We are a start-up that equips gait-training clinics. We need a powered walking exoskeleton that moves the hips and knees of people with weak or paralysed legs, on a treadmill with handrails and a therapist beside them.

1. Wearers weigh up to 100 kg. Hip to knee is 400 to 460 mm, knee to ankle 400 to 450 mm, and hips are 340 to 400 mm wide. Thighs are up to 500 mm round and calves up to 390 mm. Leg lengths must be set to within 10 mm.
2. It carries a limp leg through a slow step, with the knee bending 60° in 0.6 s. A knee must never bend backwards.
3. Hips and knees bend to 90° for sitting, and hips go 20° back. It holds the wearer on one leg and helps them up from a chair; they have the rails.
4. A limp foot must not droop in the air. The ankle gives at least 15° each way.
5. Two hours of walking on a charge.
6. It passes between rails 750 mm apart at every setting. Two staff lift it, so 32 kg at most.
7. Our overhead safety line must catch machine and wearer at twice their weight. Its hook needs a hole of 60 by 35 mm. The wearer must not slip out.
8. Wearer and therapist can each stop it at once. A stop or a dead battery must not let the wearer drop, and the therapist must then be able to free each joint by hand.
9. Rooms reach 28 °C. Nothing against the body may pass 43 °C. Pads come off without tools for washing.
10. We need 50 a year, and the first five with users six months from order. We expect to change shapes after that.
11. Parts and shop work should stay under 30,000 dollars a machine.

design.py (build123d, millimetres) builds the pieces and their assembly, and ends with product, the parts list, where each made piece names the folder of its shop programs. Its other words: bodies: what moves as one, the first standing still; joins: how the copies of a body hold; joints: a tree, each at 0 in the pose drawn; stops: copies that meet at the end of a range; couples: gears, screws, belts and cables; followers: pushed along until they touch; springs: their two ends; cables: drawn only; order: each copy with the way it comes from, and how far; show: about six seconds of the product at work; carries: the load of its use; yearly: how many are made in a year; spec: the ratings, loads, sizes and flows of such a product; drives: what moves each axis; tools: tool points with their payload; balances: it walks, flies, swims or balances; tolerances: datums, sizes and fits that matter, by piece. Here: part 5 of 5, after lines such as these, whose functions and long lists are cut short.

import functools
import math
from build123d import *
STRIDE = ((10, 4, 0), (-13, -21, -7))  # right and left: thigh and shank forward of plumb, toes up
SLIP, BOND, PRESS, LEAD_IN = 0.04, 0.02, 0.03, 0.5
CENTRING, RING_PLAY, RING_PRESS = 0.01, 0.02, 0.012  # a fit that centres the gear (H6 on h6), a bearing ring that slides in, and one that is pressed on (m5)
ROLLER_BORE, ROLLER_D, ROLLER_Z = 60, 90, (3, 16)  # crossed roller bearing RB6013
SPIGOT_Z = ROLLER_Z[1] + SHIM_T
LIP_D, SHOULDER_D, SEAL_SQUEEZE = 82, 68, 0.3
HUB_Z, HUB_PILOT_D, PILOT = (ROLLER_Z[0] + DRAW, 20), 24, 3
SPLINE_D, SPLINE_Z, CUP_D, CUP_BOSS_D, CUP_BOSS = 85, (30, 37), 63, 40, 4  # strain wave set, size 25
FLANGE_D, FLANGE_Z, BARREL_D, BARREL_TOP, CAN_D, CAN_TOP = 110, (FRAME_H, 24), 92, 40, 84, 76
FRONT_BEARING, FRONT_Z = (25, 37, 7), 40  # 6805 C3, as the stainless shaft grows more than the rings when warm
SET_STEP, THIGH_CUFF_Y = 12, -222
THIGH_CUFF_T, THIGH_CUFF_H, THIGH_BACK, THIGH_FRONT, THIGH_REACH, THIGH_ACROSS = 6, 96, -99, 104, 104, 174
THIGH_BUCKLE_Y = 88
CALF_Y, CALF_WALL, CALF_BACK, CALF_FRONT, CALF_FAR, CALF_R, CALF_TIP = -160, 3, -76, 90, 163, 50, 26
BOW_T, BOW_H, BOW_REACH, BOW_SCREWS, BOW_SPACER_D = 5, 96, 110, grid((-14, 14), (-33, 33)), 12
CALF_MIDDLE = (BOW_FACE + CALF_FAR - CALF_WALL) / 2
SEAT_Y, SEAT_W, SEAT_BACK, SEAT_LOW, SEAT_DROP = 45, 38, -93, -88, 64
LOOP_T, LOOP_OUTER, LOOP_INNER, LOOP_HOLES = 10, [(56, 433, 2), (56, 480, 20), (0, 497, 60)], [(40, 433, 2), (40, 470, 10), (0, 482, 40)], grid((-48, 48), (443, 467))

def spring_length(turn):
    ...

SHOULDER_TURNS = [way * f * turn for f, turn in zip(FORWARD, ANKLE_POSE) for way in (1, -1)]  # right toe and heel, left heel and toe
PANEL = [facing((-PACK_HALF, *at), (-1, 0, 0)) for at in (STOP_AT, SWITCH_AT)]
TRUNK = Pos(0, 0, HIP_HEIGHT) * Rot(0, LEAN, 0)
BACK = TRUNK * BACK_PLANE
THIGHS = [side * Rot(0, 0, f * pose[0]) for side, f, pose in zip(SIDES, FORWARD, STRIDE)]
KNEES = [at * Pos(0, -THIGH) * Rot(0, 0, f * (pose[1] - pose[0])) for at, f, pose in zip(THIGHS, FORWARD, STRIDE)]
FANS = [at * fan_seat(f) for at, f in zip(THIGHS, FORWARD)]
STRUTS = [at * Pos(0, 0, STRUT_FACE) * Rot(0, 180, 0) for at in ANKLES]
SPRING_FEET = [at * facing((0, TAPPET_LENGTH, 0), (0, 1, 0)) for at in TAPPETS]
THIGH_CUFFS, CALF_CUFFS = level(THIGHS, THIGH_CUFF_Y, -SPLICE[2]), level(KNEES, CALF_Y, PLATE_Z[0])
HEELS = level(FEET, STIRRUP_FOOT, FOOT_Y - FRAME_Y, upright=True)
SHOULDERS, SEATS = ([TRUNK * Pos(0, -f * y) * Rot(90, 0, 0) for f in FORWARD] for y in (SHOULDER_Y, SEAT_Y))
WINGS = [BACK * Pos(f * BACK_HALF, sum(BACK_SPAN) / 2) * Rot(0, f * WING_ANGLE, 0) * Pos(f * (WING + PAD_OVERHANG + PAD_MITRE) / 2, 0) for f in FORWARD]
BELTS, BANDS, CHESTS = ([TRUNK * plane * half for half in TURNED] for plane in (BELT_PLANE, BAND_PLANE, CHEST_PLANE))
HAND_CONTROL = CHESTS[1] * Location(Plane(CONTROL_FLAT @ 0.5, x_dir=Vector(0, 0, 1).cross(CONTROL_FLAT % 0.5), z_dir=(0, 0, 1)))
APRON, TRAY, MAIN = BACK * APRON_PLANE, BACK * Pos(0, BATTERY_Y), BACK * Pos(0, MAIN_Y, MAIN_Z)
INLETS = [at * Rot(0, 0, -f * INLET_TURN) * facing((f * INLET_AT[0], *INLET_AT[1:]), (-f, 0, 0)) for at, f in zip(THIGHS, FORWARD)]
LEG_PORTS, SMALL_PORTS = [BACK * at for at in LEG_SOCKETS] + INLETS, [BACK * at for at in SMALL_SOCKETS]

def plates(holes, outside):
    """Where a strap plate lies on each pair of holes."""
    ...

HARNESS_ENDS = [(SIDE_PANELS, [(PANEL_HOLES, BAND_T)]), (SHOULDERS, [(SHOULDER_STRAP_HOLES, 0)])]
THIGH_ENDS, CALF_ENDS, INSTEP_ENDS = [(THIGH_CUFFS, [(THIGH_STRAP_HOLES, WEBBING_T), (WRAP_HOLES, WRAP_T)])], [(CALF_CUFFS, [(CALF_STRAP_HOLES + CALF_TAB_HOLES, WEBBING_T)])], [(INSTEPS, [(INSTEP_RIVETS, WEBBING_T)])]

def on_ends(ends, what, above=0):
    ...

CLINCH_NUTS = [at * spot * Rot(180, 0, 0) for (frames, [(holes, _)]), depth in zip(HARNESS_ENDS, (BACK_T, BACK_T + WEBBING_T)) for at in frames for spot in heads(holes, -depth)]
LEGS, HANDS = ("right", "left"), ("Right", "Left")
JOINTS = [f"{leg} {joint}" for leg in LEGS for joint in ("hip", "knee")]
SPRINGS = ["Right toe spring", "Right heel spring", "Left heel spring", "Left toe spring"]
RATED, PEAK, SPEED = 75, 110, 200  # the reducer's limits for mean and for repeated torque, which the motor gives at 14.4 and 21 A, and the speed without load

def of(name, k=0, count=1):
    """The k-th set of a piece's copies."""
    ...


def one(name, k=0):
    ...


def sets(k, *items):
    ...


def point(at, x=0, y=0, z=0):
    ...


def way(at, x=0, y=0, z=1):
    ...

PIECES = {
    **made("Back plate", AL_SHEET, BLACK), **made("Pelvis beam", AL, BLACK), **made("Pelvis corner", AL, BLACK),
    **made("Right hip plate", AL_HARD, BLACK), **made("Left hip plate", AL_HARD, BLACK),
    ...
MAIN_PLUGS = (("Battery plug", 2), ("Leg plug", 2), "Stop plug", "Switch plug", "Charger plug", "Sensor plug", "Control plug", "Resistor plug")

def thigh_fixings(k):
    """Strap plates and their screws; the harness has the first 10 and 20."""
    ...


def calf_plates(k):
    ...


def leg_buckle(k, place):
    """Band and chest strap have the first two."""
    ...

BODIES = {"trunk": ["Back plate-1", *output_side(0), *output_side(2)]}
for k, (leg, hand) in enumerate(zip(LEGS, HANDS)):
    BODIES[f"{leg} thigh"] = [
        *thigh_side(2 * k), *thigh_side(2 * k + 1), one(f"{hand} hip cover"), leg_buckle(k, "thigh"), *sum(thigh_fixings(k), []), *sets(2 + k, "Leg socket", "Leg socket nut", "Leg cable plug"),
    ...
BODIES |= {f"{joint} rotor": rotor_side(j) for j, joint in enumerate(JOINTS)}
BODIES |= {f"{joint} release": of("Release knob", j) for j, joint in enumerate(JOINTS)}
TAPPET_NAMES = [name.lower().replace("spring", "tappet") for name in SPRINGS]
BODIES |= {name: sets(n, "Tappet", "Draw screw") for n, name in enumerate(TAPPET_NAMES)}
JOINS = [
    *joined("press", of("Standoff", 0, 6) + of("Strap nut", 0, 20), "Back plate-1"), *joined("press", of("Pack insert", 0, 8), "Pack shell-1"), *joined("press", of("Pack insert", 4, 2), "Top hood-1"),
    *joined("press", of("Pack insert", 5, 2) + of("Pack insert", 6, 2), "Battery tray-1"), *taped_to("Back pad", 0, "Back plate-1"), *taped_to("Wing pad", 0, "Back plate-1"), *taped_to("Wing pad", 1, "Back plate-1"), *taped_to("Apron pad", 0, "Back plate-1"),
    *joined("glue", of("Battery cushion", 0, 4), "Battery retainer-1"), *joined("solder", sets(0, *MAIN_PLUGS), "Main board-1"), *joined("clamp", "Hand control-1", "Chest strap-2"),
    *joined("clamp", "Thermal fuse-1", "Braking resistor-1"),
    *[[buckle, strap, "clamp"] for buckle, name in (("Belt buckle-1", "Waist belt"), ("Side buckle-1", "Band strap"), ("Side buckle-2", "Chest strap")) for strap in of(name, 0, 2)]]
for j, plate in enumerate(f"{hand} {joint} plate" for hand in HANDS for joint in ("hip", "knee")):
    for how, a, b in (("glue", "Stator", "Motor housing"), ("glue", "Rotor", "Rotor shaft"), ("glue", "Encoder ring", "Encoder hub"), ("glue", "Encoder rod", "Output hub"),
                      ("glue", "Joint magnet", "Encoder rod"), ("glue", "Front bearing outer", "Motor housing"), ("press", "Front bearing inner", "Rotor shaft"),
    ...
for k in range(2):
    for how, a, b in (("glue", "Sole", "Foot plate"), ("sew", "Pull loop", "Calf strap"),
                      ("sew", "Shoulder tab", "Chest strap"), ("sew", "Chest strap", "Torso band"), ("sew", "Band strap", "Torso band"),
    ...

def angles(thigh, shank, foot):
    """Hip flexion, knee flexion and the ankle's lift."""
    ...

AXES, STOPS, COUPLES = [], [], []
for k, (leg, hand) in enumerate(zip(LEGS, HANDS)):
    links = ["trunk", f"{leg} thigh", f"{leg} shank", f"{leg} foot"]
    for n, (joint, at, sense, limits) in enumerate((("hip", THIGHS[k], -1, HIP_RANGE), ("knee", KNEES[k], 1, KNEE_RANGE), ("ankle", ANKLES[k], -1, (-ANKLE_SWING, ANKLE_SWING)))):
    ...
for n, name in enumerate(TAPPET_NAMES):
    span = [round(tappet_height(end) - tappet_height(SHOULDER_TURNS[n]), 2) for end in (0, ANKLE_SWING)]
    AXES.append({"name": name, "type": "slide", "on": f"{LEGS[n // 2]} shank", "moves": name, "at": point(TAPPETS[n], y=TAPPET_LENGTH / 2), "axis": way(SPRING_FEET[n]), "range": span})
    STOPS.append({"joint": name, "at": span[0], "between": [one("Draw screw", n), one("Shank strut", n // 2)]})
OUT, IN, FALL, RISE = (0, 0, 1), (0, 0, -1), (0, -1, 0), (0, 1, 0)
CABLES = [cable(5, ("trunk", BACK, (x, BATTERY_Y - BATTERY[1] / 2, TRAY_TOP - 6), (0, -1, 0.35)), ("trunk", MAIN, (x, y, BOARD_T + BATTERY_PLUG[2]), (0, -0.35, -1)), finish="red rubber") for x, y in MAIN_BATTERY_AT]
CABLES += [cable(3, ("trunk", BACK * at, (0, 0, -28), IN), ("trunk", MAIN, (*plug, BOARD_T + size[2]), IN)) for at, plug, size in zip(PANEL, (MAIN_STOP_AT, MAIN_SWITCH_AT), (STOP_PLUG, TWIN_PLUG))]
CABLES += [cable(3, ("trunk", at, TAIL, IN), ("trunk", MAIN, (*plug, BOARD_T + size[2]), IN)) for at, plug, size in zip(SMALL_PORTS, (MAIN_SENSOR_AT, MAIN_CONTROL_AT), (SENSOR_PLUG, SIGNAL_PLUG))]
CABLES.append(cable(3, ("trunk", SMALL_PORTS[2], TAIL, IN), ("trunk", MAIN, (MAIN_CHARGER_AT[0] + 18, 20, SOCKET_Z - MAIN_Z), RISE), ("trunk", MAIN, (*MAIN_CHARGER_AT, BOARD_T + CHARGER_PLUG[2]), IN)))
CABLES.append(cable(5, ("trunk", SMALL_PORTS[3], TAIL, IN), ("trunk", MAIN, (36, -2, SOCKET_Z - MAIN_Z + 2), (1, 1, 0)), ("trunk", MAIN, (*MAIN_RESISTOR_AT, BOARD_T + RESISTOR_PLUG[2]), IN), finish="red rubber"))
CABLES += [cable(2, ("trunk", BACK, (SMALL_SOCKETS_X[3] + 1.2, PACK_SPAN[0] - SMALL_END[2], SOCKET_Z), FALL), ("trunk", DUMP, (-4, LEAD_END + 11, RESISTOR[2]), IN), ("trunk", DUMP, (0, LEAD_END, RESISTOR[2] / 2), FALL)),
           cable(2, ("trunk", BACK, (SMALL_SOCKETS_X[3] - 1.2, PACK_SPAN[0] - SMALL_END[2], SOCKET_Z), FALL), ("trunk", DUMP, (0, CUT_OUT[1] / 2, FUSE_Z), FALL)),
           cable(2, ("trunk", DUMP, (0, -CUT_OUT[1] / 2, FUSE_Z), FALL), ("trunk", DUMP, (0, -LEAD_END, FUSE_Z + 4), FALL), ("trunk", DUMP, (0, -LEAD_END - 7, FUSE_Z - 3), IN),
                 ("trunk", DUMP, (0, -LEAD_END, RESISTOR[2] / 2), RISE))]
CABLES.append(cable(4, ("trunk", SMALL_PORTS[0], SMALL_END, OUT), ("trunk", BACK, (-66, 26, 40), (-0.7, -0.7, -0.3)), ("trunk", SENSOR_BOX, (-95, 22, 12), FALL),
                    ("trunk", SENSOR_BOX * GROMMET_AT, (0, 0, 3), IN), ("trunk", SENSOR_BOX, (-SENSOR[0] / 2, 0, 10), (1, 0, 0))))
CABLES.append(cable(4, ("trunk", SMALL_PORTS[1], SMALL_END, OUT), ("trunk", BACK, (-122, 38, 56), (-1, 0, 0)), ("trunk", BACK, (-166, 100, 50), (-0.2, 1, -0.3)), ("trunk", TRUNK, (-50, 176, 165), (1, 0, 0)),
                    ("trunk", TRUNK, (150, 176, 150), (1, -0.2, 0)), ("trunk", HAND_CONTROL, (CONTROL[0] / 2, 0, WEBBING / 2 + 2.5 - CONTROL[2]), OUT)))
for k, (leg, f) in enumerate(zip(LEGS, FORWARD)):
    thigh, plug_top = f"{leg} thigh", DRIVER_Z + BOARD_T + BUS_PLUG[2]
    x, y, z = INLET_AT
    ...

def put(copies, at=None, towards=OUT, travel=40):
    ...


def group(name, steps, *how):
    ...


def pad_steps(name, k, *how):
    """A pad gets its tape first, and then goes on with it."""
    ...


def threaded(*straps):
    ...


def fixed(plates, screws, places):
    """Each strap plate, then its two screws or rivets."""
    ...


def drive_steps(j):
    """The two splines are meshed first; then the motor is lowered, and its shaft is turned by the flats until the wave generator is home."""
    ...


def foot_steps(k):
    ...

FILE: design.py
def ankle_steps(k):
    """Each spring goes in slack on its draw screw, which then draws the tappet up to its place."""
    at, bushes, washers, screws = STRUTS[k], of("Ankle bush", k, 2), of("Pin washer", k, 2), of("Pin screw", k, 2)
    steps = [put(one("Shank strut", k)), put(one("Ankle dowel", k), at), put(one("Ankle pin", k), at)]
    for n in (2 * k, 2 * k + 1):
        steps += group(TAPPET_NAMES[n], [put(one("Tappet", n)), put(one(SPRINGS[n]), SPRING_FEET[n]), put(one("Draw screw", n), SPRING_FEET[n], OUT, 70)], at)
    return [
        *steps, *group(f"{LEGS[k]} stirrup", [put(one("Stirrup", k)), put(bushes[0], at, IN), put(bushes[1], at)], at), put(one("Ankle cover", k), at), put(of("Ankle cover screw", k, 2), at),
        put(washers[0], at), put(screws[0], at), put(washers[1], at, IN), put(screws[1], at, IN),
        *group(f"{LEGS[k]} shoe", foot_steps(k), HEELS[k], IN, 120), put(of("Stirrup screw", k, 4), HEELS[k], IN), put(one("Sole", k), HEELS[k], IN)]


def calf_steps(k):
    at, cuff = KNEES[k], CALF_CUFFS[k]
    loop = [put(one("Loop slider", k)), *threaded(one("Pull loop", k))]
    return [
        put(of("Bow spacer", k, 4), at, IN), put(one("Calf bow", k), at, IN), put(of("Bow screw", k, 4), at, IN), put(one(f"{HANDS[k]} calf cuff"), at, FALL, 140), *pad_steps("Calf pad", k, cuff, FRONT, 120),
        put(leg_buckle(k, "calf"), cuff, RISE), *threaded(*sets(k, "Calf tab", "Calf strap")), {"put": of("Shin guard", k), "along": one("Calf strap", k)},
        *fixed(calf_plates(k), of("Calf screw", k, 4), on_ends(CALF_ENDS, plates)[2 * k:]), *pad_steps("Shin pad", k, at, FALL, 130), *group(f"{LEGS[k]} pull loop", loop, cuff, RISE)]


def leg_steps(k):
    at, (hip, knee) = THIGHS[k], (2 * k, 2 * k + 1)
    cover = [put(one(f"{HANDS[k]} hip cover")), {"put": of("Leg socket", 2 + k), "path": [[60 * v for v in way(INLETS[k], *IN)], [70 * v for v in way(at, *IN)]]},
             put(one("Leg socket nut", 2 + k), INLETS[k]), put(one("Fan", k), at, IN, 90), put(of("Fan screw", k, 4), FANS[k])]
    straps = [put(leg_buckle(k, "thigh")), *threaded(*sets(k, "Thigh strap", "Thigh tab")), put(one("Thigh wrap", k), at, RISE, 90)]
    steps = [put(one("Thigh splice", k))]
    for j in (hip, knee):
        steps += [*group(f"{JOINTS[j]} drive", drive_steps(j), at), put(of("Splice screw", j, 4), at, IN, 20)]
    return [
        *steps, put(one("Thigh cuff", k), at, IN), put(of("Thigh cuff screw", k, 4), at, IN, 20),
        *group(f"{LEGS[k]} thigh straps", straps, at, FALL, 110), *fixed(*thigh_fixings(k), on_ends(THIGH_ENDS, plates)[3 * k:]), *pad_steps("Thigh pad", k, at, FALL, 115),
        *pad_steps("Thigh liner", hip, at, IN), *pad_steps("Thigh liner", knee, at, IN), put(one(f"{HANDS[k]} hip plate"), at, IN), put(of("Output screw", hip, 8), at, IN), put(one(f"{HANDS[k]} knee plate"), at, IN),
        put(of("Output screw", knee, 8), at, IN), *pad_steps("Joint pad", hip, at, IN), *pad_steps("Joint pad", knee, at, IN), put(of("Cover pillar", k, 6), at, OUT, 80), put(one("Knee cover", k), at, OUT, 120),
        *group(f"{LEGS[k]} hip cover", cover, at, OUT, 120), put(of("Cover screw", k, 6), at), put(one("Cover end screw", hip), at, RISE), put(one("Cover end screw", knee), at, FALL),
        *calf_steps(k), *group(f"{LEGS[k]} ankle", ankle_steps(k), at, OUT, 200),
        put(one("Shank clamp", k), at), put(of("Clamp screw", k, 4) + of("Length screw", k), at)]


def harness_steps():
    belt = [put("Belt buckle-1"), *threaded(*of("Waist belt", 0, 2))]
    girdle = [put("Side buckle-1"), *threaded(*of("Band strap", 0, 2)), put(of("Torso band", 0, 2), BANDS[1], OUT, 100), put(of("Side panel", 0, 2), TRUNK, IN, 150), *group("belt", belt, BELTS[1], IN, 100)]
    braces, seat = [put("Side buckle-2"), *threaded(*of("Chest strap", 0, 2))], []
    for k in range(2):
        shoulder = [put(one("Shoulder slider", k)), *threaded(*sets(k, "Shoulder tab", "Shoulder strap")), *pad_steps("Shoulder pad", k, SHOULDERS[k], OUT, 70)]
        braces += group(f"{LEGS[k]} shoulder", shoulder, CHESTS[1], OUT, 60)
        girdle += group(f"{LEGS[k]} seat tab", [put(one("Seat tab", k)), {"put": of("Seat buckle", k), "along": one("Seat tab", k)}], BELTS[1], IN, 60)
        seat += [put(one("Seat keeper", k), BACK), *threaded(one("Seat strap", k))]
    return [*group("girdle", girdle, TRUNK, OUT, 500), *group("braces", braces, CHESTS[1], FRONT, 100), *fixed(of("Strap plate", 0, 10), of("Strap screw", 0, 20), on_ends(HARNESS_ENDS, plates)),
            *pad_steps("Apron pad", 0, APRON, IN), *seat, *pad_steps("Wing pad", 0, WINGS[0], IN), *pad_steps("Wing pad", 1, WINGS[1], IN), *pad_steps("Back pad", 0, BACK, IN), put("Hand control-1", HAND_CONTROL, OUT, 60)]


INSERTS, PACK_SCREWS, FRONT = of("Pack insert", 0, 14), of("Pack screw", 0, 10), (1, 0, 0)
PACK_SOCKETS, PACK_NUTS = [*of("Leg socket", 0, 2), "Sensor socket-1", "Signal socket-1", "Charging socket-1", "Resistor socket-1"], of("Leg socket nut", 0, 2) + of("Small socket nut", 0, 4)
# The sockets come with their leads, which are plugged in before the covers and the lid go on; cables have no step here
ORDER = [
    put("Back plate-1"), put(of("Standoff", 0, 6), BACK, IN), *[put(of("Strap nut", n, 2), CLINCH_NUTS[2 * n]) for n in range(10)],
    *group("pelvis", [put("Pelvis beam-1"), put("Pelvis corner-1", TRUNK, FALL, 110), put("Pelvis corner-2", TRUNK, RISE, 110)], BACK, OUT, 120),
    put(of("Backing plate", 0, 2), BACK, IN), put(of("Beam screw", 0, 8), BACK, IN),
    *group("sensor box", [put("Sensor box-1"), put("Inertial sensor-1", APRON, IN), put("Sensor screw-1", APRON), put("Grommet-1", APRON, (-1, 0, 0))], APRON, FALL, 80), put(of("Box screw", 0, 4), APRON, IN),
    *group("controller", [put("Main board-1"), put(sets(0, *MAIN_PLUGS), BACK)], BACK), put(of("Main board screw", 0, 6), BACK),
    put("Braking resistor-1", BACK), put(of("Resistor screw", 0, 2), BACK), put("Thermal fuse-1", BACK),
    *group("tray", [put("Battery tray-1"), put(INSERTS[10:12], BACK, IN), put(INSERTS[12:], BACK)], BACK), put(PACK_SCREWS[6:8], BACK, IN),
    put("Lifting loop-1", BACK), put(of("Loop screw", 0, 4), BACK, IN), *group("hood", [put("Top hood-1"), put(INSERTS[8:10], BACK, IN)], BACK, OUT, 60), put(PACK_SCREWS[4:6], BACK, IN),
    *group("pack", [put("Pack shell-1"), put(INSERTS[:4], BACK), put(INSERTS[4:8], BACK, IN), put(PACK_SOCKETS, LEG_PORTS[0], IN, 18), put(PACK_NUTS, LEG_PORTS[0]),
                    put(["Stop button-1", "Main switch-1"], BACK * PANEL[0]), put(of("Switch nut", 0, 2), BACK * PANEL[0], IN, 32)], BACK, OUT, 90), put(PACK_SCREWS[:4], BACK, IN),
    put(of("Battery", 0, 2), BACK, OUT, 90), *group("retainer", [put("Battery retainer-1"), put(of("Battery cushion", 0, 4), BACK, IN)], BACK), put(PACK_SCREWS[8:], BACK),
    put("Pack lid-1", BACK), put(of("Lid screw", 0, 4), BACK), *harness_steps(),
    put(sets(0, ("Leg cable plug", 2), "Sensor cable plug", "Signal cable plug", "Resistor cable plug"), LEG_PORTS[0])]
for k, leg in enumerate(LEGS):
    ORDER += [*group(f"{leg} leg", leg_steps(k), THIGHS[k], OUT, 250), put(of("Hip bolt", k, 4), THIGHS[k], OUT, 30), put(one("Leg cable plug", 2 + k), INLETS[k])]

GAIT = [STRIDE[0], (8, -12, 0), (-4, -16, 0), STRIDE[1], (16, -50, -32), (34, 10, 8)]  # thigh, shank and foot through one stride
SHOW = [{"move": {f"{leg} {joint}": now - drawn for k, leg in enumerate(LEGS) for joint, now, drawn in zip(("hip", "knee", "ankle"), angles(*GAIT[(phase + 3 * k) % len(GAIT)]), angles(*STRIDE[k]))},
         "seconds": 0.55, "steady": True} for phase in range(1, 2 * len(GAIT) + 1)]


def centred(seat, *rounds):
    """A piece that centres the gear: a point on its seating face, then diameter, height and band of each round face; the first is the register."""
    return {"general": "ISO 2768-mK", "datums": [seat, [rounds[0][0] / 2, 0, rounds[0][1]]], "features": [{"at": [d / 2, 0, z], "size": band, "position": 0.02, "ra": 0.8} for d, z, band in rounds]}


TOLERANCES = {
    "Thigh frame": centred([LIP_D / 2 + 2, 0, ROLLER_Z[0]], (ROLLER_D + CENTRING, sum(ROLLER_Z) / 2, "JS6")),
    "Gear ring": centred([FLANGE_D / 2 - 2, 0, FLANGE_Z[0]], (ROLLER_D, SPIGOT_Z + 1, "h6"), (SPLINE_D, SPLINE_Z[0] + 1, "H6")),
    "Motor housing": centred([SPLINE_D / 2 - 2, 0, SPLINE_Z[1]], (SPLINE_D, SPLINE_Z[1] - 1, "H6"), (FRONT_BEARING[1] + BOND, FRONT_Z + 2, "JS6")),
    "Output hub": centred([SHOULDER_D / 2 - 2, 0, ROLLER_Z[1]], (ROLLER_BORE - CENTRING, sum(ROLLER_Z) / 2, "js6"), (HUB_PILOT_D - CENTRING, HUB_Z[1] + 1, "js6"))}

product = {
    "name": "Powered lower-limb walking exoskeleton",
    "yearly": 50,
    "pieces": PIECES,
    "bodies": BODIES,
    "joins": JOINS,
    "joints": AXES,
    "stops": STOPS,
    "couples": COUPLES,
    "followers": [{"joint": name, "between": [one("Tappet", n), one("Stirrup", n // 2)], "toward": -1} for n, name in enumerate(TAPPET_NAMES)],
    "springs": [{"copy": one(name), "from": [TAPPET_NAMES[n], point(SPRING_FEET[n])],
                 "to": [f"{LEGS[n // 2]} shank", point(SPRING_FEET[n], z=spring_length(SHOULDER_TURNS[n]))]} for n, name in enumerate(SPRINGS)],
    "drives": [{"joint": joint, "by": sets(j, "Stator", "Rotor"), "rated": RATED, "peak": PEAK, "speed": SPEED, "brake": True} for j, joint in enumerate(JOINTS)],
    # The payload is the limp leg of a wearer of 100 kg. Swung to 30 degrees it asks 42 N m of a hip, and about twice that as it speeds up;
    # held level it asks 85. What is over the rated torque, the drive gives for seconds only.
    # In stance a knee holds machine and wearer with 65 to 85 N m, 50 to 66 N m RMS over the stride. Rising from a chair asks 167: the wearer's arms give
    # what is over the peak, on rails or crutches. If a hand slips the brakes close, but their 180 N m leaves only 8% for the jolt: brakes and gears must be larger before release.
    "tools": [{"on": one(piece, k), "at": point(at[k], 0, across), "payload_kg": kg} for k in range(2)
              for piece, at, across, kg in (("Thigh pad", THIGH_CUFFS, THIGH_BUCKLE_Y, 10), ("Calf pad", CALF_CUFFS, CALF_MIDDLE, 6))],
    "balances": True,  # the wearer keeps the balance, with rails or crutches, and the machine hangs by its loop
    "cables": CABLES,
    "order": ORDER,
    "show": SHOW,
    "tolerances": TOLERANCES,
    "carries": [{"on": ["Heel cup-1"], "newtons": 1000}],
    # Loads: machine and wearer caught by the loop at twice their weight, the wearer's share of that in a seat strap, and the drives' peak torque at the cuffs.
    "spec": {"grams": 24000, "volts": 29.6, "watts": 146, "run_hours": 2, "loads": [
        {"on": "Lifting loop-1", "newtons": 2430, "way": [0, 0, 1], "at": point(BACK, 0, LOOP_INNER[-1][1], LOOP_T / 2)},
        {"on": "Seat strap-1", "newtons": 981, "way": [0, 0, -1], "at": point(SEATS[0], 0, SEAT_LOW)},
        {"on": "Thigh cuff-1", "newtons": round(1000 * PEAK / -THIGH_CUFF_Y), "way": way(THIGH_CUFFS[0], -1, 0, 0), "at": point(THIGH_CUFFS[0], THIGH_BACK + THIGH_CUFF_T, THIGH_BUCKLE_Y)},
        {"on": "Calf bow-1", "newtons": round(1000 * PEAK / -CALF_Y), "way": way(CALF_CUFFS[0], -1, 0, 0), "at": point(CALF_CUFFS[0], CALF_BACK + CALF_WALL + BOW_T, CALF_MIDDLE)}]},
}
